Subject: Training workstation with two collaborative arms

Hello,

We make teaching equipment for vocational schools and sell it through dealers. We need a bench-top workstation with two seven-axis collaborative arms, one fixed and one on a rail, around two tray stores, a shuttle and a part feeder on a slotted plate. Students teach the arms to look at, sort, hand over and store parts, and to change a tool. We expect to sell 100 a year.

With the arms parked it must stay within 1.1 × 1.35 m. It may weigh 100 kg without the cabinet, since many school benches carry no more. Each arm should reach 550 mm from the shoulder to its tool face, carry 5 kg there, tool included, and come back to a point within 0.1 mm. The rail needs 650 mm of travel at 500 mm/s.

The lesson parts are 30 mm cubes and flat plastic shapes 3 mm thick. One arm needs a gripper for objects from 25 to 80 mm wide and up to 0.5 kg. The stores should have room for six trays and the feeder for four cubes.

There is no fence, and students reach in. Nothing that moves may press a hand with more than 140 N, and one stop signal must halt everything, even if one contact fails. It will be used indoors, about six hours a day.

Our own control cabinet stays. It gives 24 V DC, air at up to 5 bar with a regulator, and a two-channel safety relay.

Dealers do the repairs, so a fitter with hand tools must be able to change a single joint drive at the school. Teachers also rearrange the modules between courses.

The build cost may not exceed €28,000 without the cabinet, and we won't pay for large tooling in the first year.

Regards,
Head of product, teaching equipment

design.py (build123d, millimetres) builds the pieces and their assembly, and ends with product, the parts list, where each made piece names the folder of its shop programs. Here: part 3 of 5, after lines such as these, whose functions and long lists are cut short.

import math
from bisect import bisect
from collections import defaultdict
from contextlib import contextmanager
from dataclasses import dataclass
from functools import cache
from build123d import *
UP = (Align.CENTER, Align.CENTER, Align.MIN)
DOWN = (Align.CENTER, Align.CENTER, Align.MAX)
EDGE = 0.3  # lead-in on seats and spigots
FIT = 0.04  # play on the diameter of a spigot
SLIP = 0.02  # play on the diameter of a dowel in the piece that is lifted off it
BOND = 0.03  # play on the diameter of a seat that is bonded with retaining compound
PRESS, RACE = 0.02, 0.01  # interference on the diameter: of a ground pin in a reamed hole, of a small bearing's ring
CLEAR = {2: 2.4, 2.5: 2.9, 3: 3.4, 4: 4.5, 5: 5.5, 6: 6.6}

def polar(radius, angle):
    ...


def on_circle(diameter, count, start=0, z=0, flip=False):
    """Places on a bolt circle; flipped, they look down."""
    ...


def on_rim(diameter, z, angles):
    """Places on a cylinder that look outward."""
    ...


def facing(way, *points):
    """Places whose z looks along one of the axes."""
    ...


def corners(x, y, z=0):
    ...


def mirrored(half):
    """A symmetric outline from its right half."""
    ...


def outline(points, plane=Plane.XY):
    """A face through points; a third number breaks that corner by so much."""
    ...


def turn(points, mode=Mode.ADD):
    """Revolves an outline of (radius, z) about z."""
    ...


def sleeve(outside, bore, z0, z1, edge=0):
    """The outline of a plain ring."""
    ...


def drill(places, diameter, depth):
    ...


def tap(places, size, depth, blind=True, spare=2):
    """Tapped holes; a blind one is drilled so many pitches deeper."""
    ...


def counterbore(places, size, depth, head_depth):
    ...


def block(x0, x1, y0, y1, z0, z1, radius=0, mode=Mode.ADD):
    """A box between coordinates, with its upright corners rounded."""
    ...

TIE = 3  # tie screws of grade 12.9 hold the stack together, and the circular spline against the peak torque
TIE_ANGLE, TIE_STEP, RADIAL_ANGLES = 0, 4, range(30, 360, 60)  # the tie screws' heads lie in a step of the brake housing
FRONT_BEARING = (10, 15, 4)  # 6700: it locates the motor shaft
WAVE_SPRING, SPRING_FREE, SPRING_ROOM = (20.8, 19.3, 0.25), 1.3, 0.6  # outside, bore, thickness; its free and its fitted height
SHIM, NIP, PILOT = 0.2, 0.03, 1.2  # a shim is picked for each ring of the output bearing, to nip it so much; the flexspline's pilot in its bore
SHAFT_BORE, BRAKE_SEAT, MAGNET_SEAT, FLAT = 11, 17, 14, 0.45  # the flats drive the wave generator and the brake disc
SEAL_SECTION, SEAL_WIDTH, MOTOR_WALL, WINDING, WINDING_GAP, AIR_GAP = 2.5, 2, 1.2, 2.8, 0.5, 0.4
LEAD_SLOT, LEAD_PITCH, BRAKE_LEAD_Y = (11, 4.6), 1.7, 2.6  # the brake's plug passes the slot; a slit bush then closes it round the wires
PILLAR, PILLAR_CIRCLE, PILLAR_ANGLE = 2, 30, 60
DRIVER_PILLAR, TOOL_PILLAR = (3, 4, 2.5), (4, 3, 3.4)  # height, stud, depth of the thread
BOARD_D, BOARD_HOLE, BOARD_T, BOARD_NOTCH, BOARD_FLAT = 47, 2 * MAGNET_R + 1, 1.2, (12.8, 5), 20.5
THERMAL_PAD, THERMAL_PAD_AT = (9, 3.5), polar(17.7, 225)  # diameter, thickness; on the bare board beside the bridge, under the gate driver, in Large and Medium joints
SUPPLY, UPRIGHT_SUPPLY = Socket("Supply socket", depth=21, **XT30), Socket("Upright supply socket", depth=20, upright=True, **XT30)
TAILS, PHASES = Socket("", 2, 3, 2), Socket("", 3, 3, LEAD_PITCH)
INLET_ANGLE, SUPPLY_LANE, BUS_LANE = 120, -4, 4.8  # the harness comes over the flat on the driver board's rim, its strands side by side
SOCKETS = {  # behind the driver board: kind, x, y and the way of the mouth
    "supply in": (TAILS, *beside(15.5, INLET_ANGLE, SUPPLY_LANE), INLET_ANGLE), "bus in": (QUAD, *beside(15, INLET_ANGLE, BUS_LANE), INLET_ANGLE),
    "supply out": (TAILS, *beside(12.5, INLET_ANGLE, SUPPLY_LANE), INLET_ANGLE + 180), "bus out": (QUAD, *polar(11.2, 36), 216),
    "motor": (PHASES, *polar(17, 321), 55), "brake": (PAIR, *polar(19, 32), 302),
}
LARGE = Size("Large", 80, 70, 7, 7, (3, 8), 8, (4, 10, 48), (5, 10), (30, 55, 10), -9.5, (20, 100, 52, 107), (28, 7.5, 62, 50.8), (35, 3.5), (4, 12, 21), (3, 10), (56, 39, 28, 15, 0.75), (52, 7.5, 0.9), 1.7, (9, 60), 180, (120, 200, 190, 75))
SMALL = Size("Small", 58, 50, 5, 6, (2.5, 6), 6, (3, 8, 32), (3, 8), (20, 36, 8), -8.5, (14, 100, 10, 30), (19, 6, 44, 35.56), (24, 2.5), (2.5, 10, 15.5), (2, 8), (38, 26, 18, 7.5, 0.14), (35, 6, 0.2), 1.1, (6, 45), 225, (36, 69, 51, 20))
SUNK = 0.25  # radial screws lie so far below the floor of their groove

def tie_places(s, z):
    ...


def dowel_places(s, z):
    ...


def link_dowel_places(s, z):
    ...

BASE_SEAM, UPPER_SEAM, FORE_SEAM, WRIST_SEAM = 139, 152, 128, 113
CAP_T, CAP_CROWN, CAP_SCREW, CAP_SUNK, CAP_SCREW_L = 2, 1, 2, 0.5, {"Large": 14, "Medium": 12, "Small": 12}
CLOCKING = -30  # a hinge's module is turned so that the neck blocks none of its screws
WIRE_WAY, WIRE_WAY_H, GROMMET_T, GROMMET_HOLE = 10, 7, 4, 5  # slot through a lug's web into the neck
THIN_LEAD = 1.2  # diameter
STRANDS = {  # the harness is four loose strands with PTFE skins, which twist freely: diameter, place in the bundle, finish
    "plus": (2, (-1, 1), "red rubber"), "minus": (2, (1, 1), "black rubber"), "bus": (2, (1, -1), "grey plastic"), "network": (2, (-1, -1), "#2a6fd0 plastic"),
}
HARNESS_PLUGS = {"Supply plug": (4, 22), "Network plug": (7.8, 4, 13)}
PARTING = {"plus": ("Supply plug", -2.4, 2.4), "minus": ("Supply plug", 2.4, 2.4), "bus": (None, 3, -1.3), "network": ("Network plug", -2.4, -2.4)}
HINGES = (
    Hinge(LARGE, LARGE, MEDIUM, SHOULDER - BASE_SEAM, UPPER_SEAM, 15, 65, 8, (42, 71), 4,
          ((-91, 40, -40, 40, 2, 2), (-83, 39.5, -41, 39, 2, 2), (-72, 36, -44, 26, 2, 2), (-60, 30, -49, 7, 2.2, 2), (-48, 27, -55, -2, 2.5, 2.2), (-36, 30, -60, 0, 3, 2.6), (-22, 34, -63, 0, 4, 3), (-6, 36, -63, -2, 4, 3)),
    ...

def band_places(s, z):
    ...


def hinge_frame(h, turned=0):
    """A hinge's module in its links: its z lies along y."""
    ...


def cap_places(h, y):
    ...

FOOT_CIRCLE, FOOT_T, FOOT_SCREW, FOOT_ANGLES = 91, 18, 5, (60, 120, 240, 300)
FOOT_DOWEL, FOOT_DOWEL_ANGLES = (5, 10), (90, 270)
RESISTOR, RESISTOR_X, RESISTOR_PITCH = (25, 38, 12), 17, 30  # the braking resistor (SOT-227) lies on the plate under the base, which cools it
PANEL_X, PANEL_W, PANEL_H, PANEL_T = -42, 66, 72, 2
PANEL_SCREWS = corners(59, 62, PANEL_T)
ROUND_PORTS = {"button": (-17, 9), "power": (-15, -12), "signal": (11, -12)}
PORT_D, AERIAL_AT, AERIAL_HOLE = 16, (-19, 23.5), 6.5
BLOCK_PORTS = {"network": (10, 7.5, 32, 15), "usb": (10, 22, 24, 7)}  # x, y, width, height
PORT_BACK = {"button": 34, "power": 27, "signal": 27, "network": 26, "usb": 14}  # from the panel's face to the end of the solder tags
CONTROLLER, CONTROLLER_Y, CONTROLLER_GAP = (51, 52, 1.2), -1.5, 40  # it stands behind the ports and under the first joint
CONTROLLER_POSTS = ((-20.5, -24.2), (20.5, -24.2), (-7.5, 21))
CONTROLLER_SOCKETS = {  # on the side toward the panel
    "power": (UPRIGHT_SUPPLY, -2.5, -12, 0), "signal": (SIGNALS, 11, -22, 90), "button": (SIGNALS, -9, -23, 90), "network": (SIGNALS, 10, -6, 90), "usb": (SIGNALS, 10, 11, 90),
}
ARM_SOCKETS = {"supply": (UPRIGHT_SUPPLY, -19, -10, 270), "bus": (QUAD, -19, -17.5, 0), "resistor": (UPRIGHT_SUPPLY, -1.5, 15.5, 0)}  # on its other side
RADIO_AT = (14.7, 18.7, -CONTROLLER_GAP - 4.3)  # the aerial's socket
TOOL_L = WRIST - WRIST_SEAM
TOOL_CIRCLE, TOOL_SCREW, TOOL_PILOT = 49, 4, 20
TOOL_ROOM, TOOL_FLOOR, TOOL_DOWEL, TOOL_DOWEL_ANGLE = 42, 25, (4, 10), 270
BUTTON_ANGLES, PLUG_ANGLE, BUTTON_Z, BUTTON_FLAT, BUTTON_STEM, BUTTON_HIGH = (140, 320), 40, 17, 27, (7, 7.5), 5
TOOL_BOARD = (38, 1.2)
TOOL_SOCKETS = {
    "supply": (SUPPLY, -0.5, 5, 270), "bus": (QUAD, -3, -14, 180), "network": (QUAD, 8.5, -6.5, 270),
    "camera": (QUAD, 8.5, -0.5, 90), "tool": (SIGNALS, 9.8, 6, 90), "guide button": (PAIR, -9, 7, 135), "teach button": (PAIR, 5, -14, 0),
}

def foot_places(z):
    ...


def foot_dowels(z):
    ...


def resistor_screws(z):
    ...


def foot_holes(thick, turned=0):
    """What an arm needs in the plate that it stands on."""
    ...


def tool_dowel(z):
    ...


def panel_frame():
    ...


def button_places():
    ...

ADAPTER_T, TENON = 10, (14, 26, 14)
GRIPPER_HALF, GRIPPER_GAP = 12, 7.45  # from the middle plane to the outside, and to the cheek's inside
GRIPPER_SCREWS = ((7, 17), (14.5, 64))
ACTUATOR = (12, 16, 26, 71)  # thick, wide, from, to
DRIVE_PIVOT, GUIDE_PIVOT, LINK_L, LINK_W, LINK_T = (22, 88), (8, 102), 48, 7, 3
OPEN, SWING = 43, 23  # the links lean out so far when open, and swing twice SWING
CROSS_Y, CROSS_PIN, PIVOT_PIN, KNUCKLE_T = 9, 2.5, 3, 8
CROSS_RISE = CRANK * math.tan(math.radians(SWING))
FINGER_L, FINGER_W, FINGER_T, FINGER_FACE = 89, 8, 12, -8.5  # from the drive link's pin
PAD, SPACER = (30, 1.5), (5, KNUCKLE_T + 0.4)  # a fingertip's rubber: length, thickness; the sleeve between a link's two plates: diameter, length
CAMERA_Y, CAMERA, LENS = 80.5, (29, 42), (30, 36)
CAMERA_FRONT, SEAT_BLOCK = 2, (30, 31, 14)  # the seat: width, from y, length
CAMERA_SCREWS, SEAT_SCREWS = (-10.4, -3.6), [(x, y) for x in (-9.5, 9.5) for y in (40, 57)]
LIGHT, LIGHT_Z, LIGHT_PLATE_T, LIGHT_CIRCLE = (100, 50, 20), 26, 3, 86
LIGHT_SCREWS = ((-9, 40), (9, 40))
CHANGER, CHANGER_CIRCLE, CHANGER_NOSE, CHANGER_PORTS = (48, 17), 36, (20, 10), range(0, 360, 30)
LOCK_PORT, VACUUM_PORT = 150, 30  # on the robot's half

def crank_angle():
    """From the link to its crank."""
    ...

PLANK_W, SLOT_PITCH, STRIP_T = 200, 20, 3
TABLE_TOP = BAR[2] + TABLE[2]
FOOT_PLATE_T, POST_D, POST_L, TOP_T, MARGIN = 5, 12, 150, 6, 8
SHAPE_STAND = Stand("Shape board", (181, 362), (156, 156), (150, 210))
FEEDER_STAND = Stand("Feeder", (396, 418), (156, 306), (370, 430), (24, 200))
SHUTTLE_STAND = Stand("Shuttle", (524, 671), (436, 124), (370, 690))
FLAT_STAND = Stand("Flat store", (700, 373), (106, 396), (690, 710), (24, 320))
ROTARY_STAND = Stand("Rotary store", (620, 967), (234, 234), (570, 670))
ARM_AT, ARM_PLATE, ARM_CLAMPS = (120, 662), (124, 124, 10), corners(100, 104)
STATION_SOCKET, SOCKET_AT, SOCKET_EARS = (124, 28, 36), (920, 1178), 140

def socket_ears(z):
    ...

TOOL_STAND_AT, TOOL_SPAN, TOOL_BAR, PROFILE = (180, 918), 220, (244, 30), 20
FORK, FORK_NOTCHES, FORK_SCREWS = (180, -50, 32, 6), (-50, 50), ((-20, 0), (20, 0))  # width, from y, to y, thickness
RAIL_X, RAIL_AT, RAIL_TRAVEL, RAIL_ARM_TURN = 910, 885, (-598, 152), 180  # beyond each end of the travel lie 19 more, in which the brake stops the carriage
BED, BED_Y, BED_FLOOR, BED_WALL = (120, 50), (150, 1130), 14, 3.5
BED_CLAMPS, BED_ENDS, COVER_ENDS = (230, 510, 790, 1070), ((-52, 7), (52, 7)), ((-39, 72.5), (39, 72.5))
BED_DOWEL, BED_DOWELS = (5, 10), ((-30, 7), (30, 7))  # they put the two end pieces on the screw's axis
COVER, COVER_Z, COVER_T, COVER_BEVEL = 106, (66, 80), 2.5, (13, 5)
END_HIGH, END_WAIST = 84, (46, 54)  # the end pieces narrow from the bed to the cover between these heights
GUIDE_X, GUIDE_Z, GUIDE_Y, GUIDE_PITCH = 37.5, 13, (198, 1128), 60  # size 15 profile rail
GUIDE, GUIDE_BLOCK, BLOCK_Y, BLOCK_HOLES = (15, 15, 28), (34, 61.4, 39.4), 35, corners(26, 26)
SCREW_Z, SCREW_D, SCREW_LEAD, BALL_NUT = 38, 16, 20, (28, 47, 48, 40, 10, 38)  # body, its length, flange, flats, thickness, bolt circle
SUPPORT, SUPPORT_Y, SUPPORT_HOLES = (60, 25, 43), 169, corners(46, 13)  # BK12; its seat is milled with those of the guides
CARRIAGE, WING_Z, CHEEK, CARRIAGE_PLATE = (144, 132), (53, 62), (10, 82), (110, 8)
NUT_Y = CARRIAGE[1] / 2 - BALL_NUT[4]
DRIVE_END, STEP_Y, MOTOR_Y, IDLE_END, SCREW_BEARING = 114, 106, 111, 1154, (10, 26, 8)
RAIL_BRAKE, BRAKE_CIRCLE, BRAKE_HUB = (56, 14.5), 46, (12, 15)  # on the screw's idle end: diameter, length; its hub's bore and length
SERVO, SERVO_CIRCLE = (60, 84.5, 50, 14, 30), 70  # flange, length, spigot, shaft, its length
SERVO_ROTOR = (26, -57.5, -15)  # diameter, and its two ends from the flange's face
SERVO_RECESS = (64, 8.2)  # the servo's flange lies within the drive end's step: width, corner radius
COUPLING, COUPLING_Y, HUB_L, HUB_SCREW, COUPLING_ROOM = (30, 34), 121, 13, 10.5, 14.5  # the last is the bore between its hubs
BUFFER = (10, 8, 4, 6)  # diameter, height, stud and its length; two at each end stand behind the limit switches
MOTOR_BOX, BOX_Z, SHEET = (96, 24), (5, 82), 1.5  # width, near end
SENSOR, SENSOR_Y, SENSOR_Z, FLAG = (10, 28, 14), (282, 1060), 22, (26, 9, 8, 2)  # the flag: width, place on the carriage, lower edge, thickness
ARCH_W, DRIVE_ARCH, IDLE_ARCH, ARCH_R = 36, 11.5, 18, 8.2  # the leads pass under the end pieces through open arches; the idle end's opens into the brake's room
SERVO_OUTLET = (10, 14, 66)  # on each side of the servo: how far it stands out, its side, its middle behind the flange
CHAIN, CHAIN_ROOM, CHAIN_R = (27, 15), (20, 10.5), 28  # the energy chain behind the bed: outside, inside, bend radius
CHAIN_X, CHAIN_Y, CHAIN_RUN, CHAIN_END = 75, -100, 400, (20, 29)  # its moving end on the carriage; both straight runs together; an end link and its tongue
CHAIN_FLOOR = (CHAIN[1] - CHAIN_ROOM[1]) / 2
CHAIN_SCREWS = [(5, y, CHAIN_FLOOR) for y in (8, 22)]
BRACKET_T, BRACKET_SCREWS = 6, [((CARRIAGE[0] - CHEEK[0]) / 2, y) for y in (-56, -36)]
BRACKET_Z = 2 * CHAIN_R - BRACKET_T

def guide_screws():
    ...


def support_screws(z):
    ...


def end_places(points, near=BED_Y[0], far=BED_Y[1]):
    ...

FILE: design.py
def end_outline(arch):
    (low, high), (across, down) = END_WAIST, COVER_BEVEL
    with BuildSketch(Plane.XZ, mode=Mode.PRIVATE) as end:
        Polygon(*mirrored([(BED[0] / 2, 0), (BED[0] / 2, low), (COVER / 2, high), (COVER / 2, END_HIGH - down), (COVER / 2 - across, END_HIGH)]), align=None)
        fillet(end.vertices().filter_by(lambda corner: corner.Y == high), 8.2)
        RectangleRounded(ARCH_W, 2 * arch, ARCH_R, mode=Mode.SUBTRACT)
    return end.sketch


def drive_end_screws():
    """Their seats: those of the cover lie deep in the step, under the motor box."""
    return end_places(BED_ENDS + COVER_ENDS, DRIVE_END + 5)[0]


def servo_screws(y):
    return facing("-Y", *((x, y, SCREW_Z + z) for x, z in (polar(SERVO_CIRCLE / 2, 45 + 90 * k) for k in range(4))))


def box_screws(x):
    return [at for side, way in ((1, "+X"), (-1, "-X")) for at in facing(way, *((side * x, (STEP_Y + DRIVE_END) / 2, z) for z in (28, 52)))]


def make_drive_end():
    """Takes the servo's spigot and the coupling; the motor box slips over its step."""
    inner, (recess, corner) = MOTOR_BOX[0] / 2 - SHEET, SERVO_RECESS
    with BuildPart() as end:
        extrude(Pos(0, DRIVE_END) * end_outline(DRIVE_ARCH), BED_Y[0] - DRIVE_END, dir=(0, 1, 0))
        with BuildSketch(Plane.XZ.offset(-STEP_Y)):
            with Locations((0, (BOX_Z[0] + BOX_Z[1] - SHEET) / 2)):
                RectangleRounded(2 * inner, BOX_Z[1] - SHEET - BOX_Z[0], 3)
            RectangleRounded(ARCH_W, 2 * DRIVE_ARCH, ARCH_R, mode=Mode.SUBTRACT)
        extrude(amount=STEP_Y - DRIVE_END)
        with BuildSketch(Plane.XZ.offset(-MOTOR_Y)):  # the servo's recess, open below
            RectangleRounded(recess, 2 * SCREW_Z + recess, corner)
        extrude(amount=MOTOR_Y - STEP_Y, mode=Mode.SUBTRACT)
        drill(facing("-Y", (0, MOTOR_Y, SCREW_Z)), SERVO[2], 4)
        drill(facing("-Y", (0, MOTOR_Y, SCREW_Z)), COUPLING[0] + 6, BED_Y[0] - MOTOR_Y)
        drill(facing("+X", (BED[0] / 2, COUPLING_Y + HUB_L / 2, SCREW_Z + HUB_SCREW)), 6.6, BED[0] / 2)  # for the coupling's key
        tap(servo_screws(MOTOR_Y), 4, 11)
        counterbore([at * Pos(0, 0, 13) for at in drive_end_screws()], 4, BED_Y[0] - STEP_Y, 13)
        drill(end_places(BED_DOWELS, far=BED_Y[0])[1], BED_DOWEL[0] + SLIP, BED_DOWEL[1] / 2 + 1)
        tap(box_screws(inner), 3, 8)
    return end.part


def carriage_buffers():
    return facing("-Y", *((side * 12, -CARRIAGE[1] / 2, SCREW_Z + 12) for side in (-1, 1)))


def end_buffers():
    return facing("-Y", *((side * 36, BED_Y[1], SCREW_Z + 13) for side in (-1, 1)))


def brake_screws(y):
    return facing("+Y", *((x, y, SCREW_Z + z) for x, z in (polar(BRAKE_CIRCLE / 2, 90 + 120 * k) for k in range(3))))


def make_buffer():
    diameter, high, stud, length = BUFFER
    with BuildPart() as buffer:
        turn([(0, -length), (stud / 2, -length), (stud / 2, 0), (diameter / 2, 0), (diameter / 2, high, 1), (0, high)])
    return buffer.part


def make_idle_end():
    """Holds the brake, and behind it the screw's floating bearing. It slides on over the leads of brake and servo."""
    (diameter, length), thick = RAIL_BRAKE, IDLE_END - BED_Y[1]
    with BuildPart() as end:
        extrude(Pos(0, BED_Y[1]) * end_outline(IDLE_ARCH), thick, dir=(0, 1, 0))
        drill(facing("-Y", (0, BED_Y[1], SCREW_Z)), diameter + 0.5, length)
        drill(facing("-Y", (0, BED_Y[1], SCREW_Z)), SCREW_BEARING[1], thick)  # seat of a 6000 bearing, free to slide
        counterbore(brake_screws(IDLE_END), 3, thick - length, 3.3)
        tap(end_buffers(), BUFFER[2], BUFFER[3] + 1.5)
        counterbore(end_places(BED_ENDS + COVER_ENDS, far=IDLE_END)[1], 4, thick, 8)
        drill(end_places(BED_DOWELS, BED_Y[1])[0], BED_DOWEL[0] + SLIP, BED_DOWEL[1] / 2 + 1)
    return end.part


def rail_brake_threads():
    return on_circle(BRAKE_CIRCLE, 3, 270, RAIL_BRAKE[1])


def make_rail_brake():
    """Coil, springs, armature and end plate of a spring-applied brake."""
    r, length = RAIL_BRAKE[0] / 2, RAIL_BRAKE[1]
    with BuildPart() as body:
        turn([(10, 0), (r, 0, EDGE), (r, length, EDGE), (10, length), (10, 3.6), (r - 3, 3.6), (r - 3, 1.9), (10, 1.9)])
        drill(rail_brake_threads(), 3, 7)
    return body.part


def make_rail_brake_disc():
    """The friction disc and its hub as one, on a flat of the screw; the disc really floats on the hub"""
    (bore, length), rim = BRAKE_HUB, RAIL_BRAKE[0] / 2 - 4
    with BuildPart() as disc:
        turn([(bore / 2, 0), (7.5, 0), (7.5, 2), (rim, 2), (rim, 3.5), (7.5, 3.5), (7.5, length), (bore / 2, length)])
        block(bore / 2 - FLAT, bore / 2 + 0.5, -3, 3, 0, length)
    return disc.part


def make_chain_end():
    """End link of the energy chain, which leaves along -y; z = 0 is the face that it is screwed to."""
    (width, high), inside, (length, tongue) = CHAIN, CHAIN_ROOM[0], CHAIN_END
    with BuildPart() as end:
        block(-width / 2, width / 2, -length, tongue, 0, CHAIN_FLOOR, 1)
        block(-width / 2, width / 2, -length, 0, 0, high, 1)
        block(-inside / 2, inside / 2, -length, 0, CHAIN_FLOOR, high - CHAIN_FLOOR, mode=Mode.SUBTRACT)
        drill([Pos(*at) for at in CHAIN_SCREWS], CLEAR[5], CHAIN_FLOOR)
    return end.part


def bracket_screws(z):
    return facing("-Z", *((*at, z) for at in BRACKET_SCREWS))


def make_chain_bracket():
    """Reaches out from under the carriage's wing, and carries the chain's moving end."""
    left, right, far = CHAIN_X - CHAIN[0] / 2, CHAIN_X + CHAIN[0] / 2, BRACKET_SCREWS[1][1] + MARGIN
    with BuildPart() as bracket:
        block(left, right, CHAIN_Y, far, 0, BRACKET_T, 3)
        block(left, right, -CARRIAGE[1] / 2 - 1, far, WING_Z[0] - BRACKET_Z, BRACKET_T, mode=Mode.SUBTRACT)
        drill(bracket_screws(0), CLEAR[5], BRACKET_T)
        tap([Pos(CHAIN_X + x, CHAIN_Y + y, BRACKET_T) for x, y, _ in CHAIN_SCREWS], 5, BRACKET_T, blind=False)
    return bracket.part


def make_motor_box():
    """Folded from one sheet, open below."""
    half, near, (low, high), bend = MOTOR_BOX[0] / 2, MOTOR_BOX[1], BOX_Z, 2 * SHEET
    with BuildPart() as cover:
        with BuildSketch(Plane.XZ.offset(-near - bend)):
            with Locations((0, low)):
                RectangleRounded(2 * half, 2 * (high - low), bend)
                RectangleRounded(2 * (half - SHEET), 2 * (high - low - SHEET), SHEET, mode=Mode.SUBTRACT)
            split(bisect_by=Plane.XZ.offset(-low), keep=Keep.BOTTOM)
        extrude(amount=near + bend - DRIVE_END + 0.2)
        with BuildSketch(Plane.YZ):
            with BuildLine():
                Polyline((near + SHEET, high - bend), (near + SHEET, low), (near, low), (near, high - bend))
                RadiusArc((near, high - bend), (near + bend, high), bend)
                Line((near + bend, high), (near + bend, high - SHEET))
                RadiusArc((near + bend, high - SHEET), (near + SHEET, high - bend), -SHEET)
            make_face()
        extrude(amount=half - bend, both=True)
        block(-half, half, near, near + SHEET, low, high - bend - 1)
        drill(box_screws(half), CLEAR[3], SHEET)
    return cover.part


def make_guide_rail():
    width, high, _ = GUIDE
    with BuildPart() as rail:
        extrude(outline(mirrored([(width / 2, 0), (width / 2, 5), (5.5, 7), (5.5, 10), (width / 2, 12), (width / 2, high)]), Plane.XZ.offset(-GUIDE_Y[0])), GUIDE_Y[1] - GUIDE_Y[0], dir=(0, 1, 0))
        places = [Pos(0, y, high) for y in guide_screws()]
        drill(places, CLEAR[4], high)
        drill(places, 7.5, 5.3)
    return rail.part


def block_threads():
    return [Pos(x, y, GUIDE[2]) for x, y, _ in BLOCK_HOLES]


def make_guide_block():
    (width, length, steel), (rail, high, top) = GUIDE_BLOCK, GUIDE
    with BuildPart() as carriage:
        block(-width / 2, width / 2, -steel / 2, steel / 2, 4.3, top)
        block(0.5 - width / 2, width / 2 - 0.5, -length / 2, length / 2, 4.5, top - 0.5)
        extrude(outline(mirrored([(rail / 2 + 0.03, 0), (rail / 2 + 0.03, 5.02), (5.53, 7.02), (5.53, 9.98), (rail / 2 + 0.03, 11.98), (rail / 2 + 0.03, high + 0.03)]), Plane.XZ), length, both=True, mode=Mode.SUBTRACT)
        drill(block_threads(), 4, 5.5)
    return carriage.part


def nut_screws(y):
    return facing("+Y", *((x, y, SCREW_Z + z) for x, z in (polar(BALL_NUT[5] / 2, 45 + 90 * k) for k in range(4))))

def plate_screws(z):
    return [Pos(x, y, z) for x, y, _ in corners(CARRIAGE[0] - CHEEK[0], CARRIAGE_PLATE[0] - 20)]


def flag_screws(x):
    return facing("-X", *((x, FLAG[1] + side * 9, 70) for side in (-1, 1)))


def make_carriage():
    """Rides on the four blocks; its wings pass out under the cover and its cheeks carry the arm's plate."""
    half, length, seat = CARRIAGE[0] / 2, CARRIAGE[1], GUIDE_Z + GUIDE[2]
    with BuildPart() as carriage:
        extrude(outline(mirrored([(19, 20), (19, seat), (55, seat), (55, WING_Z[0]), (half, WING_Z[0]), (half, CHEEK[1]), (half - CHEEK[0], CHEEK[1]), (half - CHEEK[0], WING_Z[1])]), Plane.XZ), length / 2, both=True)
        block(-BALL_NUT[3] / 2 - 0.5, BALL_NUT[3] / 2 + 0.5, NUT_Y, length, 0, WING_Z[1], mode=Mode.SUBTRACT)  # the nut's flange lies within the carriage's length
        drill(facing("+Y", (0, NUT_Y, SCREW_Z)), BALL_NUT[0], BALL_NUT[1] + 1)
        drill(facing("+Y", (0, length / 2, SCREW_Z)), SCREW_D + 4, length)
        tap(nut_screws(NUT_Y), 5, 12)
        tap(bracket_screws(WING_Z[0]), 5, 8.5)
        tap(carriage_buffers(), BUFFER[2], BUFFER[3] + 1.5)
        counterbore([Pos(i * GUIDE_X + x, j * BLOCK_Y + y, WING_Z[1]) for i in (-1, 1) for j in (-1, 1) for x, y, _ in BLOCK_HOLES], 4, WING_Z[1] - seat, 5.5)
        tap(plate_screws(CHEEK[1]), 5, 10)
        tap(flag_screws(-half), 3, 6)
    return carriage.part


def make_carriage_plate():
    length, thick = CARRIAGE_PLATE
    with BuildPart() as plate:
        block(-CARRIAGE[0] / 2, CARRIAGE[0] / 2, -length / 2, length / 2, 0, thick, 3)
        drill(plate_screws(thick), CLEAR[5], thick)
        foot_holes(thick, RAIL_ARM_TURN)
    return plate.part


def make_flag():
    width, _, low, thick = FLAG
    with BuildPart() as flag:
        block(-width / 2, width / 2, low, 78, 0, thick, 2)
        drill([Pos(side * 9, 70, thick) for side in (-1, 1)], CLEAR[3], thick)
    return flag.part


def make_sensor():
    """Flat inductive switch; z = 0 lies on the bed's side."""
    high, length, width = SENSOR
    with BuildPart() as sensor:
        block(-length / 2, length / 2, -width / 2, width / 2, 0, high, 1)
        counterbore([Pos(side * 9, 0, high) for side in (-1, 1)], 3, high, 3.5)
    return sensor.part


def make_ball_screw():
    """Along z, which is the rail's y; the thread is drawn plain"""
    shoulder, journal, hub, seat = SUPPORT_Y + SUPPORT[1], (SCREW_BEARING[0] + RACE) / 2, (BRAKE_HUB[0] - BOND) / 2, BED_Y[1] + BRAKE_HUB[1]
    tip = COUPLING_Y + COUPLING[1] - HUB_L
    with BuildPart() as screw:
        turn([(0, tip), (5, tip, 0.5), (5, COUPLING_Y + COUPLING[1]), (6, COUPLING_Y + COUPLING[1], 0.5), (6, shoulder), (SCREW_D / 2, shoulder),
              (SCREW_D / 2, BED_Y[1]), (hub, BED_Y[1]), (hub, seat), (journal, seat), (journal, seat + SCREW_BEARING[2], 0.5), (0, seat + SCREW_BEARING[2])])
        block(hub - FLAT, SCREW_D, -SCREW_D, SCREW_D, BED_Y[1], seat, mode=Mode.SUBTRACT)
    return screw.part


def make_ball_nut():
    body, length, flange, flats, thick, circle = BALL_NUT
    with BuildPart() as nut:
        with BuildSketch():
            Circle(flange / 2)
            Rectangle(flats, flange, mode=Mode.INTERSECT)
        extrude(amount=thick)
        Cylinder((body - FIT) / 2, length, align=DOWN)
        drill([Pos(0, 0, thick)], SCREW_D + 0.06, length + thick)
        drill(on_circle(circle, 4, 45, thick), CLEAR[5], thick)
    return nut.part


def make_support_housing():
    width, length, high = SUPPORT
    with BuildPart() as housing:
        block(-width / 2, width / 2, SUPPORT_Y, SUPPORT_Y + length, GUIDE_Z, GUIDE_Z + 32.5)
        block(-17, 17, SUPPORT_Y, SUPPORT_Y + length, GUIDE_Z, GUIDE_Z + high)
        drill(facing("-Y", (0, SUPPORT_Y, SCREW_Z)), 19.06, length)
        with Locations(*facing("+Y", (0, SUPPORT_Y + length / 2, SCREW_Z))):
            Cylinder(13, 16.06, mode=Mode.SUBTRACT)
        counterbore(support_screws(GUIDE_Z + 32.5), 5, 32.5, 5.5)
    return housing.part


def make_support_sleeve():
    """The inner rings of the support's angular contact pair, with their spacers."""
    length = SUPPORT[1]
    with BuildPart() as rings:
        turn(sleeve(19, 12, 0, length))
        turn(sleeve(25.94, 12, length / 2 - 8, length / 2 + 8))
    return rings.part


def make_lock_nut():
    with BuildPart() as nut:
        block(-9.4, 9.4, -9.4, 9.4, 0, 10, 3)
        turn(sleeve(17, 0, 10, 13))
        drill([Pos(0, 0, 13)], 12, 13)
    return nut.part


def hub_screws(x):
    """Across the slits of the coupling's hubs."""
    return facing("+X", *((x, -HUB_SCREW, z) for z in (HUB_L / 2, COUPLING[1] - HUB_L / 2)))


def make_coupling():
    """Disc coupling with two clamping hubs; the discs between them stand clear of the servo's shaft."""
    outside, length = COUPLING
    with BuildPart() as coupling:
        turn([(SERVO[3] / 2, 0), (outside / 2, 0, 0.5), (outside / 2, HUB_L), (10, HUB_L), (10, length - HUB_L), (outside / 2, length - HUB_L), (outside / 2, length, 0.5), (5, length),
              (5, length - HUB_L), (COUPLING_ROOM / 2, length - HUB_L), (COUPLING_ROOM / 2, HUB_L), (SERVO[3] / 2, HUB_L)])
        for z in (0, length - HUB_L - 2):
            block(-0.5, 0.5, -outside, 0, z, z + HUB_L + 2, mode=Mode.SUBTRACT)
        counterbore(hub_screws(outside / 2), 3, outside / 2, outside / 2 - 4)
        drill(hub_screws(0), 3, outside / 2)
    return coupling.part


def make_servo_case():
    """z = 0 is the flange's face."""
    (side, length, spigot, shaft, _), (rotor, back, front) = SERVO, SERVO_ROTOR
    with BuildPart() as case:
        block(-side / 2, side / 2, -side / 2, side / 2, -7, 0, 4)
        extrude(outline([(x, y, 12) for x, y in ((-side / 2, -side / 2), (side / 2, -side / 2), (side / 2, side / 2), (-side / 2, side / 2))]), length, dir=(0, 0, -1))
        Cylinder((spigot - FIT) / 2, 3, align=UP)
        proud, wide, behind = SERVO_OUTLET
        block(-side / 2 - proud, side / 2 + proud, -wide, 0, -behind - wide / 2, wide / 2 - behind, 1)
        drill([Pos(0, 0, 3)], shaft + 0.06, 50)
        turn(sleeve(rotor + 0.06, 0, back - 0.03, front + 0.03), Mode.SUBTRACT)
        drill(on_circle(SERVO_CIRCLE, 4, 45), CLEAR[4], 7)
        drill(on_circle(SERVO_CIRCLE, 4, 45, -7), 8.5, length)
    return case.part


def make_servo_shaft():
    rotor, back, front = SERVO_ROTOR
    with BuildPart() as shaft:
        turn([(0, back), (rotor / 2, back), (rotor / 2, front), (SERVO[3] / 2, front), (SERVO[3] / 2, SERVO[4], 0.5), (0, SERVO[4])])
    return shaft.part


# ---------------------------------------------------------------- putting it together
# Each piece is placed, given to its body and entered in the order of assembly in one call.

WAYS = {"+X": (1, 0, 0), "-X": (-1, 0, 0), "+Y": (0, 1, 0), "-Y": (0, -1, 0), "+Z": (0, 0, 1), "-Z": (0, 0, -1)}
SCREW_NAMES = {"ISO4762": "Cap screw", "ISO7380": "Button screw", "ISO10642": "Countersunk screw"}
CAP, BUTTON, FLUSH = SCREW_NAMES
FLIP = Rot(180, 0, 0)

places, bodies, screw_pieces = defaultdict(list), defaultdict(list, table=[]), {}
joins, joints, couples, loops, stops, drives, cables, flows, tools, order = ([] for _ in range(10))
benches = [order]


def point(frame, at=(0, 0, 0)):
    return [round(v, 3) for v in (frame * Pos(*at)).position]


def way_of(frame, way="+Z"):
    return [round(v, 6) + 0.0 for v in ((frame * Pos(*WAYS.get(way, way))).position - frame.position).normalized()]


def moves(frame, *legs):
    """A path out of a place; each leg is a way and its length."""
    return [[far * v for v in way_of(frame, way)] for way, far in legs]


def lay(piece, at, body):
    places[piece].append(at)
    bodies[body].append(f"{piece}-{len(places[piece])}")
    return bodies[body][-1]


def step(names, frame, way, travel):
    benches[-1].append({"put": names, "from": way_of(frame, way), "travel": travel} if benches[-1] else {"put": names})


def put(piece, at, body="table", way="+Z", travel=60, **joined):
    """Places one copy, which comes from that way of its own; joined names what it is pressed into, glued to and so on."""
    name = lay(piece, at, body)
    step([name], at, way, travel)
    joins.extend([name, other, kind] for kind, other in joined.items())
    return name


def put_all(piece, ats, body="table", way="+Z", travel=60, **joined):
    names = [lay(piece, at, body) for at in ats]
    for heading in dict.fromkeys(tuple(way_of(at, way)) for at in ats):
        step([name for name, at in zip(names, ats) if tuple(way_of(at, way)) == heading], Location(), heading, travel)
    joins.extend([name, other, kind] for name in names for kind, other in joined.items())
    return names


def stretch_on(piece, at, body="table"):
    name = lay(piece, at, body)
    benches[-1].append({"put": [name], "in_place": "opened"})  # a band is drawn closed, and is stretched or drawn into its place
    return name


def put_unit(at, parts, way="+Z", travel=60):
    """Places the fixed and the moving parts of a bought unit: (piece, body) or (piece, body, place within the unit)."""
    names = [lay(piece, at * within[0] if within else at, body) for piece, body, *within in parts]
    step(names, at, way, travel)
    return names


def screw(kind, size, length, frame, seats, body="table", sunk=0.0, finish="zinc steel"):
    """Screws on the seats of a frame, whose heads lie so far below them. In the arms, the tools and the drives they are set with thread locker."""
    piece = f"{SCREW_NAMES[kind]} M{size}x{length}"
    screw_pieces[piece] = {"bought": f"{kind} M{size}x{length}", "finish": finish}
    return put_all(piece, [frame * at * Pos(0, 0, -sunk) for at in seats], body, travel=length + sunk + 5)


@contextmanager
def aside(name, frame, way="+Z", travel=120):
    """What is placed within is built on the bench first, and then goes in as one."""
    benches.append([])
    yield
    order.append({"group": name, "steps": benches.pop()})
    step(["@" + name], frame, way, travel)


def joint(name, kind, on, frame, way="+Z", span=None, moves=None):
    joints.append({"name": name, "type": kind, "on": on, "moves": moves or name, "at": point(frame), "axis": way_of(frame, way), **({"range": list(span)} if span else {})})


def drive(name, by, rated, peak, speed, brake=False):
    drives.append({"joint": name, "by": by, "rated": rated, "peak": peak, "speed": speed, "brake": brake})


def cable(d, *points, finish="black rubber"):
    """points: (body, frame, place, heading)"""
    cables.append({"d": d, "finish": finish, "through": [[body, point(frame, at), way_of(frame, way)] for body, frame, at, way in points]})


def copies(piece, shape):
    return [at * shape for at in places[piece]]


def spots(points):
    return [Pos(*at) for at in points]


def socket_places(frame, sockets, z, behind=True):
    """The kind and place of each socket on the face of a board at z, which looks down if behind."""
    def stood(kind):
        return Location((kind.height / 2, 0, kind.depth / 2), (0, -90, 0)) if kind.upright else Location()

    return {key: (kind, frame * Pos(x, y, z) * Rot(0, 0, mouth) * (FLIP if behind else Location()) * stood(kind)) for key, (kind, x, y, mouth) in sockets.items()}


def plug(body, socket, way="+X", pole=0.0):
    """Where a cable meets a socket, so many poles from its middle."""
    kind, at = socket
    return body, at, (kind.depth / 2, pole * kind.pitch, kind.height / 2), way


def put_board(piece, at, body, sockets, name, way="+Z"):
    with aside(name, at, way, 40):
        board = put(piece, at, body)
        for kind, socket in sockets:
            if kind.name:
                put(kind.name, socket, body, "+X" if kind.upright else "+Z", 10, solder=board)


def put_dowels(dowel, seats, body, into, proud=None):
    """They are pressed into a piece until they stand so far out of it, or by half."""
    diameter, length = dowel
    put_all(f"Dowel {diameter}x{length}", [at * Pos(0, 0, (proud or length / 2) - length) for at in seats], body, travel=20, press=into)


# ---------------------------------------------------------------- an arm

RANGES = (178, 130, 178, 135, 178, 128, 360)
AXIS_NAMES = ("base", "shoulder", "upper arm roll", "elbow", "forearm roll", "wrist", "tool roll")
# The harness has a loose loop after each joint, which takes its twist: places over the flange in an elbow link's foot, and under the next board in a tube link
FOOT_LOOP = (((0, 0, 1), "+Z"), ((0, 7, 8.5), "+Y"), ((7, 14, 9), "+X"), ((14.5, 5, 12), (0, -1, 0.3)))
TUBE_LOOP = (((14.5, -4, 7), (-0.3, -1, 0.2)), ((3, -11, 6), "-X"), ((-9, -4, 8.5), (-0.5, 1, -0.2)))
TUBE_PLUGS = ((7.5, 13, 15), (0.6, -0.75, 0.55))  # before that loop
POWER_LOOP = (((-14, -6.5, -31.5), (0.2, -1, 0)), ((-10, -13, -23), (0.3, 0, 1)), ((-4, -6.5, -13.5), (0.3, 1, 0)))  # behind the panel, from the power socket round to its plug
BASE_CLOCKING = -INLET_ANGLE  # the first joint's inlet looks away from the controller


def put_bearing(name, at, inner, outer, way):
    return put_unit(at, [(f"{name} inner ring", inner), (f"{name} outer ring", outer)], way, 90)


def put_module(s, name, fixed_at, turned_at, fixed, moved, hinge):
    """One joint module, built from its output bearing backward. Returns its sockets."""
    rotor, size = f"{name} rotor", s.name
    sockets = socket_places(fixed_at, SOCKETS, s.board - BOARD_T)
    with aside(f"{name} module", fixed_at, "+Z", 100):
        collar = put(f"{size} bearing housing", fixed_at, fixed)
        put_bearing(f"{size} output bearing", fixed_at * Pos(0, 0, s.bearing_back), moved, fixed, "-Z")
        put(f"{size} output seal", fixed_at * Pos(0, 0, s.bearing_front), fixed, travel=20, press=collar)
        put(f"{size} inner shim", fixed_at * Pos(0, 0, s.bearing_front), moved, travel=20)
        with aside(f"{name} flange", turned_at, travel=100):
            flange = put(f"{size} flange", turned_at, moved)
            dowels = put_all("Dowel {}x{}".format(*s.dowel), [turned_at * at for at in dowel_places(s, s.dowel_end)], moved, "-Z", 20, press=flange)
            if hinge:
                put_dowels(s.link_dowel, [turned_at * at for at in link_dowel_places(s, s.face)], moved, flange, hinge.web)
            tube = put(f"{size} wire tube", turned_at, moved, travel=100, glue=flange)
        put(f"{size} outer shim", fixed_at * Pos(0, 0, s.bearing_back - SHIM), fixed, "-Z", 90)
        put(f"{size} clamp ring", fixed_at, fixed, "-Z", 90)
        flexspline = put(f"{size} flexspline", turned_at, moved, "-Z", 90)
        joins.extend([pin, flexspline, "glue"] for pin in dowels)
        screw(CAP, *s.boss_screw[:2], turned_at, on_circle(s.boss_screw[2], 6, 30, s.bearing_back - s.boss[1], flip=True), moved)
        put(f"{size} circular spline", fixed_at, fixed, "-Z", 90)
        with aside(f"{name} shaft", fixed_at, "-Z", 90):  # the shaft stands on its collar while the rear bearing is pressed on
            shaft = put(f"{size} motor shaft", fixed_at, rotor)
            generator = put(f"{size} wave generator", fixed_at, rotor, "-Z", 70, glue=shaft)
            front = put_bearing("Front bearing", fixed_at * Pos(0, 0, s.shaft_front - FRONT_BEARING[2]), moved, rotor, "+Z")
            with aside(f"{name} motor", fixed_at, "-Z", 90):
                housing = put(f"{size} motor housing", fixed_at, fixed)
                put(f"{size} shaft seal", fixed_at * Pos(0, 0, s.spline_back - SEAL_WIDTH), fixed, "-Z", press=housing)
                stator = put(f"{size} stator", fixed_at, fixed, "-Z", glue=housing)
            magnets = put(f"{size} rotor", fixed_at, rotor, "-Z", glue=shaft)
            _, disc = put_unit(fixed_at, [(f"{size} brake", fixed), (f"{size} brake disc", rotor)], "-Z")
            rear = put_bearing("Rear bearing", fixed_at * Pos(0, 0, s.rear_bearing), rotor, fixed, "-Z")
        with aside(f"{name} end shield", fixed_at, "-Z", 60):
            shield = put(f"{size} brake housing", fixed_at, fixed)
            put("Wave spring", fixed_at * Pos(0, 0, s.rear_bearing - SPRING_ROOM), fixed, travel=20)
        joins.extend([[disc, shaft, "glue"], [front[0], tube, "glue"], [front[1], shaft, "glue"], [rear[0], shaft, "press"]])
        put_all("Board pillar", [fixed_at * at for at in on_circle(PILLAR_CIRCLE, 3, PILLAR_ANGLE, s.back, flip=True)], fixed, travel=15)
        put("Lead bush", fixed_at * Pos(s.lead_at, 0, s.back), fixed, "-Z", 10, press=shield)
        screw(CAP, TIE, s.ties[1], fixed_at, tie_places(s, s.back + TIE_STEP), fixed, finish="blackened steel")
        put("Motor encoder ring", fixed_at * Pos(0, 0, s.back), rotor, "-Z", 20, glue=shaft)
        put("Output encoder ring", fixed_at * Pos(0, 0, s.back), moved, "-Z", 20, glue=tube)
        if s is not SMALL:
            put("Thermal pad", fixed_at * Pos(*THERMAL_PAD_AT, s.back) * FLIP, fixed, travel=15, glue=shield)
        put_board("Driver board", fixed_at * Pos(0, 0, s.board) * FLIP, fixed, sockets.values(), f"{name} board")
        screw(CAP, PILLAR, 3, fixed_at, on_circle(PILLAR_CIRCLE, 3, PILLAR_ANGLE, s.board - BOARD_T, flip=True), fixed)
    joint(rotor, "hinge", fixed, fixed_at)
    couples.append({"follows": rotor, "drive": name, "ratio": -s.gear[1], "between": [generator, flexspline], "unit": True})
    drive(name, [stator, magnets], *s.gear[2:], s.speed, True)  # the motor's torque through the gear at 72%; the peak is the gear's limit
    for pole in (-1, 0, 1):
        y = (pole - 0.35) * LEAD_PITCH
        cable(s.lead, *((fixed, fixed_at, (s.lead_at, y, z), "-Z") for z in (s.stack_back - WINDING, s.board + 2.5)), plug(fixed, sockets["motor"], (-1, 0, -0.4), -pole), finish="red rubber")
    cable(THIN_LEAD, *((fixed, fixed_at, (s.lead_at, BRAKE_LEAD_Y, z), "-Z") for z in (s.brake_back, s.board + 1)), plug(fixed, sockets["brake"], "-X"))
    return sockets


def put_band(s, at, body):
    stretch_on(f"{s.name} band", at, body)


def radial_screws(s, frame, z, body):
    screw(FLUSH, *s.radial, frame, band_places(s, z), body, SUNK)


def strand_plugs(body, supply, bus, way, plus=0.5):
    """Where the three strands that go from board to board meet it."""
    return {"plus": [plug(body, supply, way, plus)], "minus": [plug(body, supply, way, -plus)], "bus": [plug(body, bus, way)]}


def stations(way):
    """The bodies and frames along a way; each frame's z runs with it, and none is twisted against the one before."""
    across, before = Vector(way_of(way[0][1], "+X")), Vector(way_of(way[0][1]))
    for body, frame, at, heading in way:
        along = Vector(way_of(frame, heading))
        across, before = across - (before + along) * (across.dot(along) / (1 + before.dot(along))), along
        yield body, Location(Plane(origin=point(frame, at), x_dir=across, z_dir=along))


def bundle(strands, frames):
    """Leads the strands on, side by side."""
    for body, frame in frames:
        for key in strands:
            strands[key].append((body, frame, (*STRANDS[key][1], 0), "+Z"))


def end_strands(strands, ends):
    for key, points in ends.items():
        cable(STRANDS[key][0], *strands.pop(key), *points, finish=STRANDS[key][2])


def part_strands(strands, body, frame, path):
    """The strands end in their plugs, which go into the link along a path, and start again behind them."""
    names = []
    for key in list(strands):
        piece, *at = PARTING[key]
        half = HARNESS_PLUGS[piece or "Supply plug"][-1] / 2
        before, behind = ((body, frame, (*at, z), "+Z") for z in (-half, half))
        if piece:
            names.append(lay(piece, frame * Pos(*at), body))
            end_strands(strands, {key: [before]})
        strands[key] = [behind] if piece else [*strands[key], before, behind]
    order.append({"put": names, "path": path})


def pass_module(strands, s, sockets, at, body, over_rim):
    """The strands end on a driver board and start again toward its wire tube; the network's strand passes over it."""
    top, frame = s.board - BOARD_T, at * Rot(0, 0, INLET_ANGLE)
    ends = strand_plugs(body, sockets["supply in"], sockets["bus in"], "-X")
    if over_rim:
        for key, lane in {"plus": SUPPLY_LANE - TAILS.pitch / 2, "minus": SUPPLY_LANE + TAILS.pitch / 2, "network": 0, "bus": BUS_LANE}.items():
            strands[key].append((body, frame, (BOARD_FLAT + 5, lane, top + 0.3), (-1, 0, -0.25)))
            strands[key].append((body, frame, (BOARD_FLAT - 0.5, lane, top - 1.1), "-X"))
        strands["network"].append((body, frame, (8, 0, top - 1.5), "-X"))
    else:  # up from behind the board
        ends |= {key: [(body, sockets["supply in"][1], (0, pole * TAILS.pitch, 0), "-Z")] for key, pole in (("plus", 0.5), ("minus", -0.5))}
        strands["bus"] += [(body, frame, (17, BUS_LANE + 1.5, top - 11), "+X"), (body, frame, (BOARD_FLAT + 2, BUS_LANE, top - 6), "+Z")]
    end_strands(strands, ends)
    strands.update(strand_plugs(body, sockets["supply out"], sockets["bus out"], (1, 0, 0.3), -0.5))
    return [(body, at, (0, 0, top + 3.5), "+Z")]


def put_base(name, at, body, plate):
    """The base with its panel and controller, over the braking resistor. Returns the harness's strands."""
    put_dowels(FOOT_DOWEL, [at * seat for seat in foot_dowels(0)], body, plate)
    put("Braking resistor", at * Pos(RESISTOR_X, 0), body, travel=20)
    screw(CAP, 4, 10, at, resistor_screws(2), body)
    put("Base", at, body, travel=40)
    screw(CAP, FOOT_SCREW, 25, at, foot_places(FOOT_T), body)
    panel = at * panel_frame()
    face = panel * Pos(0, 0, PANEL_T)
    sockets = socket_places(panel, CONTROLLER_SOCKETS, -CONTROLLER_GAP, behind=False) | socket_places(panel, ARM_SOCKETS, -CONTROLLER_GAP - CONTROLLER[2])
    with aside(f"{name} panel", panel, travel=80):
        sheet = put("Panel", panel, body)
        for key, spot in ROUND_PORTS.items():
            put({"button": "Stop button", "power": "Power socket", "signal": "Signal socket"}[key], face * Pos(*spot), body, travel=40)
            put("Port nut", panel * Pos(*spot) * FLIP, body, travel=40)
        for key, (x, y, *_) in BLOCK_PORTS.items():
            put({"network": "Network port", "usb": "USB port"}[key], face * Pos(x, y), body, travel=30, snap=sheet)
        put("Aerial", face * Pos(*AERIAL_AT), body, travel=30)
        put("Aerial nut", panel * Pos(*AERIAL_AT) * FLIP, body, travel=25)
        put_all("Controller pillar", [panel * Pos(*spot) * FLIP for spot in CONTROLLER_POSTS], body, travel=20)
        screw(BUTTON, 2.5, 6, face, spots(CONTROLLER_POSTS), body)
        put_board("Controller board", panel * Pos(0, 0, -CONTROLLER_GAP) * Rot(0, 180, 0), body, sockets.values(), f"{name} controller")
        screw(BUTTON, 2.5, 6, panel, [Pos(*spot, -CONTROLLER_GAP - CONTROLLER[2]) * FLIP for spot in CONTROLLER_POSTS], body)
    screw(BUTTON, 2.5, 6, panel, spots(PANEL_SCREWS), body)

    def behind(key, dx=0.0, dy=0.0):
        x, y, *_ = (ROUND_PORTS | BLOCK_PORTS)[key]
        return body, face, (x + dx, y + dy, -PORT_BACK[key]), "-Z"

    def within(*points):
        return [(body, at, *spot) for spot in points]

    for key, dx in (("signal", 3.2), ("network", -8), ("usb", 0)):
        cable(2, behind(key, dx), plug(body, sockets[key], "-X"))
    cable(2, (*behind("button", 3, -3)[:3], (0, -1, -1)), *within(((-6, 9, 32), "-Z")), plug(body, sockets["button"], "-X"))
    cable(THIN_LEAD, (body, face, (*AERIAL_AT, -8), "-Z"), *within(((-16, 27, 59), (1, 0.3, 0)), ((2, 28, 59), "+X"), ((9, 12, 61), "-Y")), (body, panel, RADIO_AT, (1, -0.3, 0.3)))
    for pole, key in ((0.5, "plus"), (-0.5, "minus")):
        loop = [(body, panel, (x, ROUND_PORTS["power"][1] - pole * SUPPLY.pitch + y, z), heading) for (x, y, z), heading in POWER_LOOP]
        cable(STRANDS[key][0], behind("power", 0, -pole * SUPPLY.pitch), *loop, plug(body, sockets["power"], "-X", -pole), finish=STRANDS[key][2])
        cable(1.5, plug(body, sockets["resistor"], "+X", pole), *within(((30, 12 + 3 * pole, 42), "-Z"), ((RESISTOR_X + 8, 6 + 12 * pole, RESISTOR[2]), "-Z")))
    strands = {"network": [behind("network", 8), *within(((-2, -29.5, 45), "+X"))]}
    part_strands(strands, body, at * facing("+X", (13, -26, 44))[0], moves(at, ("+Y", 6), ("+Z", BASE_SEAM)))
    strands["network"] += within(((28, -12, 52), (0, 1, 0.8)), ((9, 0.5, BASE_SEAM + LARGE.board - BOARD_T - 1.5), "-X"))
    strands |= strand_plugs(body, sockets["supply"], sockets["bus"], "+X")
    strands["bus"] += within(((12, 6, 24), (1, -0.5, 0.7)))
    for key, y in (("plus", SUPPLY_LANE - TAILS.pitch / 2), ("minus", SUPPLY_LANE + TAILS.pitch / 2)):
        strands[key] += within(((28 - y, y + 6, 44), (0, -0.6, 1)))
    return strands


def put_tool_end(name, at, body, strands, way):
    board = TOOL_FLOOR - TOOL_PILLAR[0]
    sockets = socket_places(at, TOOL_SOCKETS, board - TOOL_BOARD[1])
    with aside(f"{name} tool end", at, travel=40):
        end = put("Tool end", at, body)
        put_dowels(TOOL_DOWEL, [at * tool_dowel(TOOL_L)], body, end)
        put_all("Tool board pillar", [at * seat for seat in on_circle(PILLAR_CIRCLE, 2, 0, TOOL_FLOOR, flip=True)], body, travel=35)
        put_board("Tool board", at * Pos(0, 0, board) * FLIP, body, sockets.values(), f"{name} tool board")
        screw(CAP, PILLAR, 4, at, on_circle(PILLAR_CIRCLE, 2, 0, board - TOOL_BOARD[1], flip=True), body)
        buttons, socket = [at * seat for seat in button_places()], at * on_rim(SMALL.skin, BUTTON_Z, (PLUG_ANGLE,))[0]
        for button in buttons:
            joins.append([put_unit(button, [("Guide button", body), ("Guide button cap", body)], travel=20)[0], end, "snap"])
        put("Tool socket", socket, body, travel=20)
    level, coil = SMALL.face + 3.5, TOOL_ROOM / 2 - 5.5  # a flat coil, which winds and unwinds with the tool roll

    def coiled(angle, radius=coil):
        return body, at, (*polar(radius, angle), level), (*polar(1, angle + 90), 0)

    bundle(strands, stations([*way, (body, at, (0, 0, level - 7.5), "+Z"), (body, at, (7.5, 0, level), "+X"), *map(coiled, (45, 120, 195))]))
    for key, radius in (("plus", coil + 1), ("minus", coil - 1)):
        strands[key].append(coiled(240, radius))
    end_strands(strands, strand_plugs(body, sockets["supply"], sockets["bus"], "-X") | {"network": [coiled(270, coil + 2), plug(body, sockets["network"], "-X")]})
    for key, button in zip(("guide button", "teach button"), buttons):
        cable(THIN_LEAD, (body, button, (0, 0, -BUTTON_STEM[1]), "-Z"), plug(body, sockets[key], "-X"))
    # The tool socket's two tails go through its hole plug first
    cable(THIN_LEAD, (body, socket, (-1.5, 0, -8), "-Z"), plug(body, sockets["tool"], "-X"))
    cable(STRANDS["network"][0], (body, socket, (1.5, 0, -8), "-Z"), plug(body, sockets["camera"], (-1, 0, -1)), finish=STRANDS["network"][2])
    radial_screws(SMALL, at, SMALL.row, body)
    return end, socket


def put_arm(name, at, body, plate, pose):
    """Seven joints from the base out. Returns the tool face, its body and its socket."""
    strands = put_base(name, at, body, plate)
    frame, seam, s = at, BASE_SEAM, LARGE
    for k, angle in enumerate(pose):
        axis, h, rolls = f"{name} {AXIS_NAMES[k]}", HINGES[min(k // 2, 2)], k % 2 == 0
        moved = f"{name} link {k + 1}"
        s = h.size if not rolls else h.below if k < 6 else h.above
        fixed_at = frame * (Pos(0, 0, seam) * Rot(0, 0, 0 if k else BASE_CLOCKING) if rolls else hinge_frame(h, CLOCKING))
        turned_at = frame * (Pos(0, 0, seam) if rolls else hinge_frame(h)) * Rot(0, 0, angle)
        sockets = put_module(s, axis, fixed_at, turned_at, body, moved, None if rolls else h)
        joint(axis, "hinge", body, fixed_at, span=(-RANGES[k] - angle, RANGES[k] - angle), moves=moved)
        way = pass_module(strands, s, sockets, fixed_at, body, not rolls)
        radial_screws(s, fixed_at, -s.row, body)
        put_band(s, fixed_at * Pos(0, 0, -s.row), body)
        body = moved
        if k == 6:
            end, socket = put_tool_end(name, turned_at, body, strands, way)
            tools.append({"on": end, "at": point(turned_at, (0, 0, TOOL_L)), "payload_kg": 5})
            return turned_at * Pos(0, 0, TOOL_L), body, socket
        if rolls:
            frame = turned_at * Pos(0, 0, h.foot)
            put(f"Link {k + 1}", frame, body, travel=40)
            radial_screws(s, turned_at, s.row, body)
            put_band(s, turned_at * Pos(0, 0, s.row), body)
            z, _, near, far = h.neck[3][:4]
            way += [(body, frame, (x, y, s.face - h.foot + rise), heading) for (x, y, rise), heading in FOOT_LOOP]
            *loop, plugs = stations([*way, (body, frame, (2, (near + far) / 2, z), (-0.3, -1, 0.7))])
            bundle(strands, loop)
            part_strands(strands, *plugs, moves(frame, ("+Z", -z), ("+Y", 2 * h.closed)))
        else:
            frame, seam = frame * Rot(0, angle, 0), h.top
            link = put(f"Link {k + 1}", frame, body, "+Y", 40)
            screw(CAP, *s.axial[:2], turned_at, on_circle(s.axial[2], 6, 0, s.face + h.web), body)
            slot = h.seam + s.face + WIRE_WAY_H / 2
            grommet = put("Grommet", frame * Pos(0, slot, s.d / 2), body, press=link)
            order[-1] = {"put": [grommet], "path": moves(frame, ("-Z", 12), ("+Y", 25))}
            put(f"{s.name} cap", turned_at * Pos(0, 0, h.cap[0] - CAP_T - h.seam), body, travel=25)
            screw(FLUSH, CAP_SCREW, CAP_SCREW_L[s.name], frame, cap_places(h, h.cap[0]), body, CAP_SUNK, "blackened steel")
            way += [(body, frame, (0, slot - 7.5, 0), "+Y"), (body, frame, (0, slot, 7.5), "+Z"), (body, frame, (0, slot, s.d / 2 + GROMMET_T + 1), "+Z")]
            frames = list(stations(way + [(body, frame, (x, y, h.top + h.above.board - BOARD_T - below), heading) for (x, y, below), heading in (TUBE_PLUGS, *TUBE_LOOP)]))
            bundle(strands, frames[:len(way)])
            part_strands(strands, *frames[len(way)], moves(frame, ("+Z", h.top)))
            bundle(strands, frames[len(way) + 1:])
            strands["network"].append((body, frame, (-5, 3.5, h.top + h.above.board - BOARD_T - 6), (1, -0.2, 0.6)))

def put_gripper(face, hand, socket):
    """A rod in the body swings two parallelograms, so the fingers stay parallel."""
    put("Gripper adapter", face, hand, travel=30)
    screw(CAP, TOOL_SCREW, 12, face, on_circle(TOOL_CIRCLE, 6, 0, ADAPTER_T), hand, 4.3)
    plane = face * Location(Plane(origin=(0, 0, 0), x_dir=(0, 1, 0), z_dir=(1, 0, 0)))
    sides, cross = {"right": plane, "left": plane * Rot(0, 180, 0)}, plane * Pos(0, DRIVE_PIVOT[1] + CROSS_RISE)
    links = {(side, kind): frame * Pos(*pivot) * Rot(0, 0, -OPEN) for side, frame in sides.items() for kind, pivot in (("drive", DRIVE_PIVOT), ("guide", GUIDE_PIVOT))}
    pins, layer = {}, SPACER[1] / 2

    def put_screws(x, y):
        for frame in sides.values():
            screw(CAP, 3, 20, frame, facing("-Z", (-x, y, -GRIPPER_HALF)), hand, 3.2)

    with aside("gripper", face, travel=30):
        put("Gripper half", sides["right"], hand)
        for (side, kind), at in links.items():  # the lower plates, with their pins and spacers
            body, up = f"{side} {kind} link", at if side == "right" else at * Rot(0, 180, 0)
            with aside(body, plane, travel=30):
                plate = put(f"{kind.capitalize()} link", at * Pos(0, 0, -layer - LINK_T if side == "right" else layer), body)
                pins[body] = [put(piece, up * Pos(0, y, -length / 2), body, travel=30, press=plate) for piece, y, length in (("Pivot pin", 0, 2 * GRIPPER_HALF), ("Finger pin", LINK_L, 14))]
                put_all("Link spacer", [up * Pos(0, y, -layer) for y in (0, LINK_L)], body, travel=30)
        with aside("gripper actuator", plane, travel=30):
            actuator = put_unit(plane, [("Gripper actuator", hand), ("Gripper actuator rod", "grip", facing("+Y", (0, DRIVE_PIVOT[1] + CROSS_RISE - 3.5, 0))[0])])
            head = put("Crosshead", cross, "grip", "+Y", 20)
            put_all("Cross pin", [cross * Pos(side * CROSS_Y, 0, -7) for side in (-1, 1)], "grip", travel=20, press=head)
        for side, frame in sides.items():
            knuckle = frame * Pos(*DRIVE_PIVOT) * Pos(*polar(LINK_L, 90 - OPEN))
            finger = put("Finger", knuckle, f"{side} finger", "+Z" if side == "right" else "-Z", 30)
            put("Finger pad", knuckle * facing("-X", (FINGER_FACE, FINGER_L, 0))[0], f"{side} finger", travel=10, glue=finger)
        for (side, kind), at in links.items():  # the upper plates are pressed down on the spacers
            body = f"{side} {kind} link"
            plate = put(f"{kind.capitalize()} link", at * Pos(0, 0, layer if side == "right" else -layer - LINK_T), body, "+Z" if side == "right" else "-Z", 30)
            joins.extend([pin, plate, "press"] for pin in pins[body])
        half = put("Gripper half", sides["left"], hand, "-Z", 30)
        put_screws(*GRIPPER_SCREWS[1])
    put_screws(*GRIPPER_SCREWS[0])
    joint("grip", "slide", hand, cross, "+Y", (-2 * CROSS_RISE, 0))
    tools.append({"on": half, "at": point(face, (0, 0, DRIVE_PIVOT[1] + LINK_L + FINGER_L - PAD[0] / 2)), "payload_kg": 0.5})  # between the pads, which hold twice that
    drive("grip", actuator, 80, 120, 18, True)
    for side, frame in sides.items():
        driven, guide = links[side, "drive"], links[side, "guide"]
        joint(f"{side} drive link", "hinge", hand, driven)
        joint(f"{side} guide link", "hinge", hand, guide)
        joint(f"{side} finger", "hinge", f"{side} drive link", driven * Pos(0, LINK_L))
        loops.append({"between": [f"{side} guide link", f"{side} finger"], "at": point(guide, (0, LINK_L, 0)), "axis": way_of(frame)})
        loops.append({"between": [f"{side} drive link", "grip"], "type": "slot", "at": point(frame, (CROSS_Y, DRIVE_PIVOT[1] + CROSS_RISE, 0)), "axis": way_of(frame),
                      "along": way_of(driven, (*polar(1, 90 + crank_angle()), 0))})
    cable(2.4, (hand, socket, (0, 0, 3), "+Z"), (hand, socket, (-12, 0, 18), "-X"), (hand, plane, (34, 22, 9), "+Y"), (hand, plane, (21, 35.25, 0), "-X"), (hand, plane, (ACTUATOR[1] / 2, 35.25, 0), "-X"))


def put_camera_tool(face, hand, socket):
    """The camera looks past the tool changer through its ring light."""
    axis = face * Pos(0, CAMERA_Y)
    with aside("camera", face, travel=30):
        put("Camera bracket", face, hand)
        with aside("camera on its seat", face, "-Z", 60):
            put("Camera seat", face, hand)
            put("Camera", axis * Pos(0, 0, CAMERA_FRONT), hand, "+Y", 20)
            screw(CAP, 3, 30, face, facing("-Y", *((0, SEAT_BLOCK[1], z) for z in CAMERA_SCREWS)), hand, 8)
        screw(CAP, 4, 16, face, facing("-Z", *((*at, -SEAT_BLOCK[2]) for at in SEAT_SCREWS)), hand, 4.3)
        put("Lens", axis * Pos(0, 0, CAMERA_FRONT), hand)
        put("Light plate", axis * Pos(0, 0, LIGHT_Z), hand, travel=30)
        screw(FLUSH, 3, 8, face, [Pos(*at, LIGHT_Z + LIGHT_PLATE_T) for at in LIGHT_SCREWS], hand, 0.1)
        put("Ring light", axis * Pos(0, 0, LIGHT_Z + LIGHT_PLATE_T), hand, travel=30)
        screw(BUTTON, 3, 8, axis, on_circle(LIGHT_CIRCLE, 4, 45, LIGHT_Z, flip=True), hand)
    screw(CAP, TOOL_SCREW, 12, face, on_circle(TOOL_CIRCLE, 6, 0, ADAPTER_T), hand, 4.3)
    changer = face * Pos(0, 0, ADAPTER_T)
    put("Changer master", changer, hand, travel=50)
    screw(CAP, 3, 20, changer, on_circle(CHANGER_CIRCLE, 4, 45, CHANGER[1]), hand, 5)
    put_all("Air elbow", [changer * at * Rot(0, 0, turned) for at, turned in zip(on_rim(CHANGER[0], CHANGER[1] / 2, (LOCK_PORT, VACUUM_PORT)), (90, -90))], hand, travel=20)
    cable(2, (hand, socket, (0, 0, 3), "+Z"), (hand, face, (27, 44, -34), (-0.2, 0.4, -1)), (hand, axis, (8, -12, -62), (-0.5, 1, 0)), (hand, axis, (-2.5, 5, CAMERA_FRONT - CAMERA[1] + 10), "+Z"), finish=STRANDS["network"][2])
    cable(2.4, (hand, socket, (0, 0, 3), "+Z"), (hand, face, (24, 50, -32), (-0.2, 0.7, -0.7)), (hand, axis, (6, -14, -55), (-0.3, 1, 0)), (hand, axis, (6, -7.5, CAMERA_FRONT - CAMERA[1] - 5), "+Z"))
    cable(2, (hand, socket, (0, 0, 3), "+Z"), (hand, face, (38, 42, 0), "+Z"), (hand, axis, (*polar(LIGHT_CIRCLE / 2, 0), LIGHT_Z - 4), "+Z"), (hand, axis, (*polar(LIGHT_CIRCLE / 2, 0), LIGHT_Z + LIGHT_PLATE_T), "+Z"))


# ---------------------------------------------------------------- the station

CAMERA_POSE, GRIPPER_POSE = (4.5, -34.5, 2, 70, 10.5, 55.5, 90), (5.5, -35.5, 0.5, 70, -6.5, 64, 6)
FLOOR, TOP = Location(), Pos(0, 0, TABLE_TOP)
CHAIN_AT = TOP * Pos(RAIL_X + CHAIN_X, RAIL_AT + sum(RAIL_TRAVEL) / 2 + CHAIN_Y)  # the fixed end lies at the middle of the travel
STANDS = (ROTARY_STAND, SHUTTLE_STAND, FLAT_STAND, FEEDER_STAND, SHAPE_STAND)


def stand_clamps(stand):
    return [(x, stand.at[1] + side * (stand.span[1] / 2 - 2)) for x in stand.clamps for side in (-1, 1)]


def tool_stand_clamps():
    return [(TOOL_STAND_AT[0] + x, TOOL_STAND_AT[1]) for x in FORK_NOTCHES]


def arm_clamps():
    return [(ARM_AT[0] + x, ARM_AT[1] + y) for x, y, _ in ARM_CLAMPS]


def bed_clamps():
    return [(RAIL_X + side * SLOT_PITCH, y) for side in (-1, 1) for y in BED_CLAMPS]


def socket_clamps():
    return [(SOCKET_AT[0] + at.position.X, SOCKET_AT[1]) for at in socket_ears(0)]
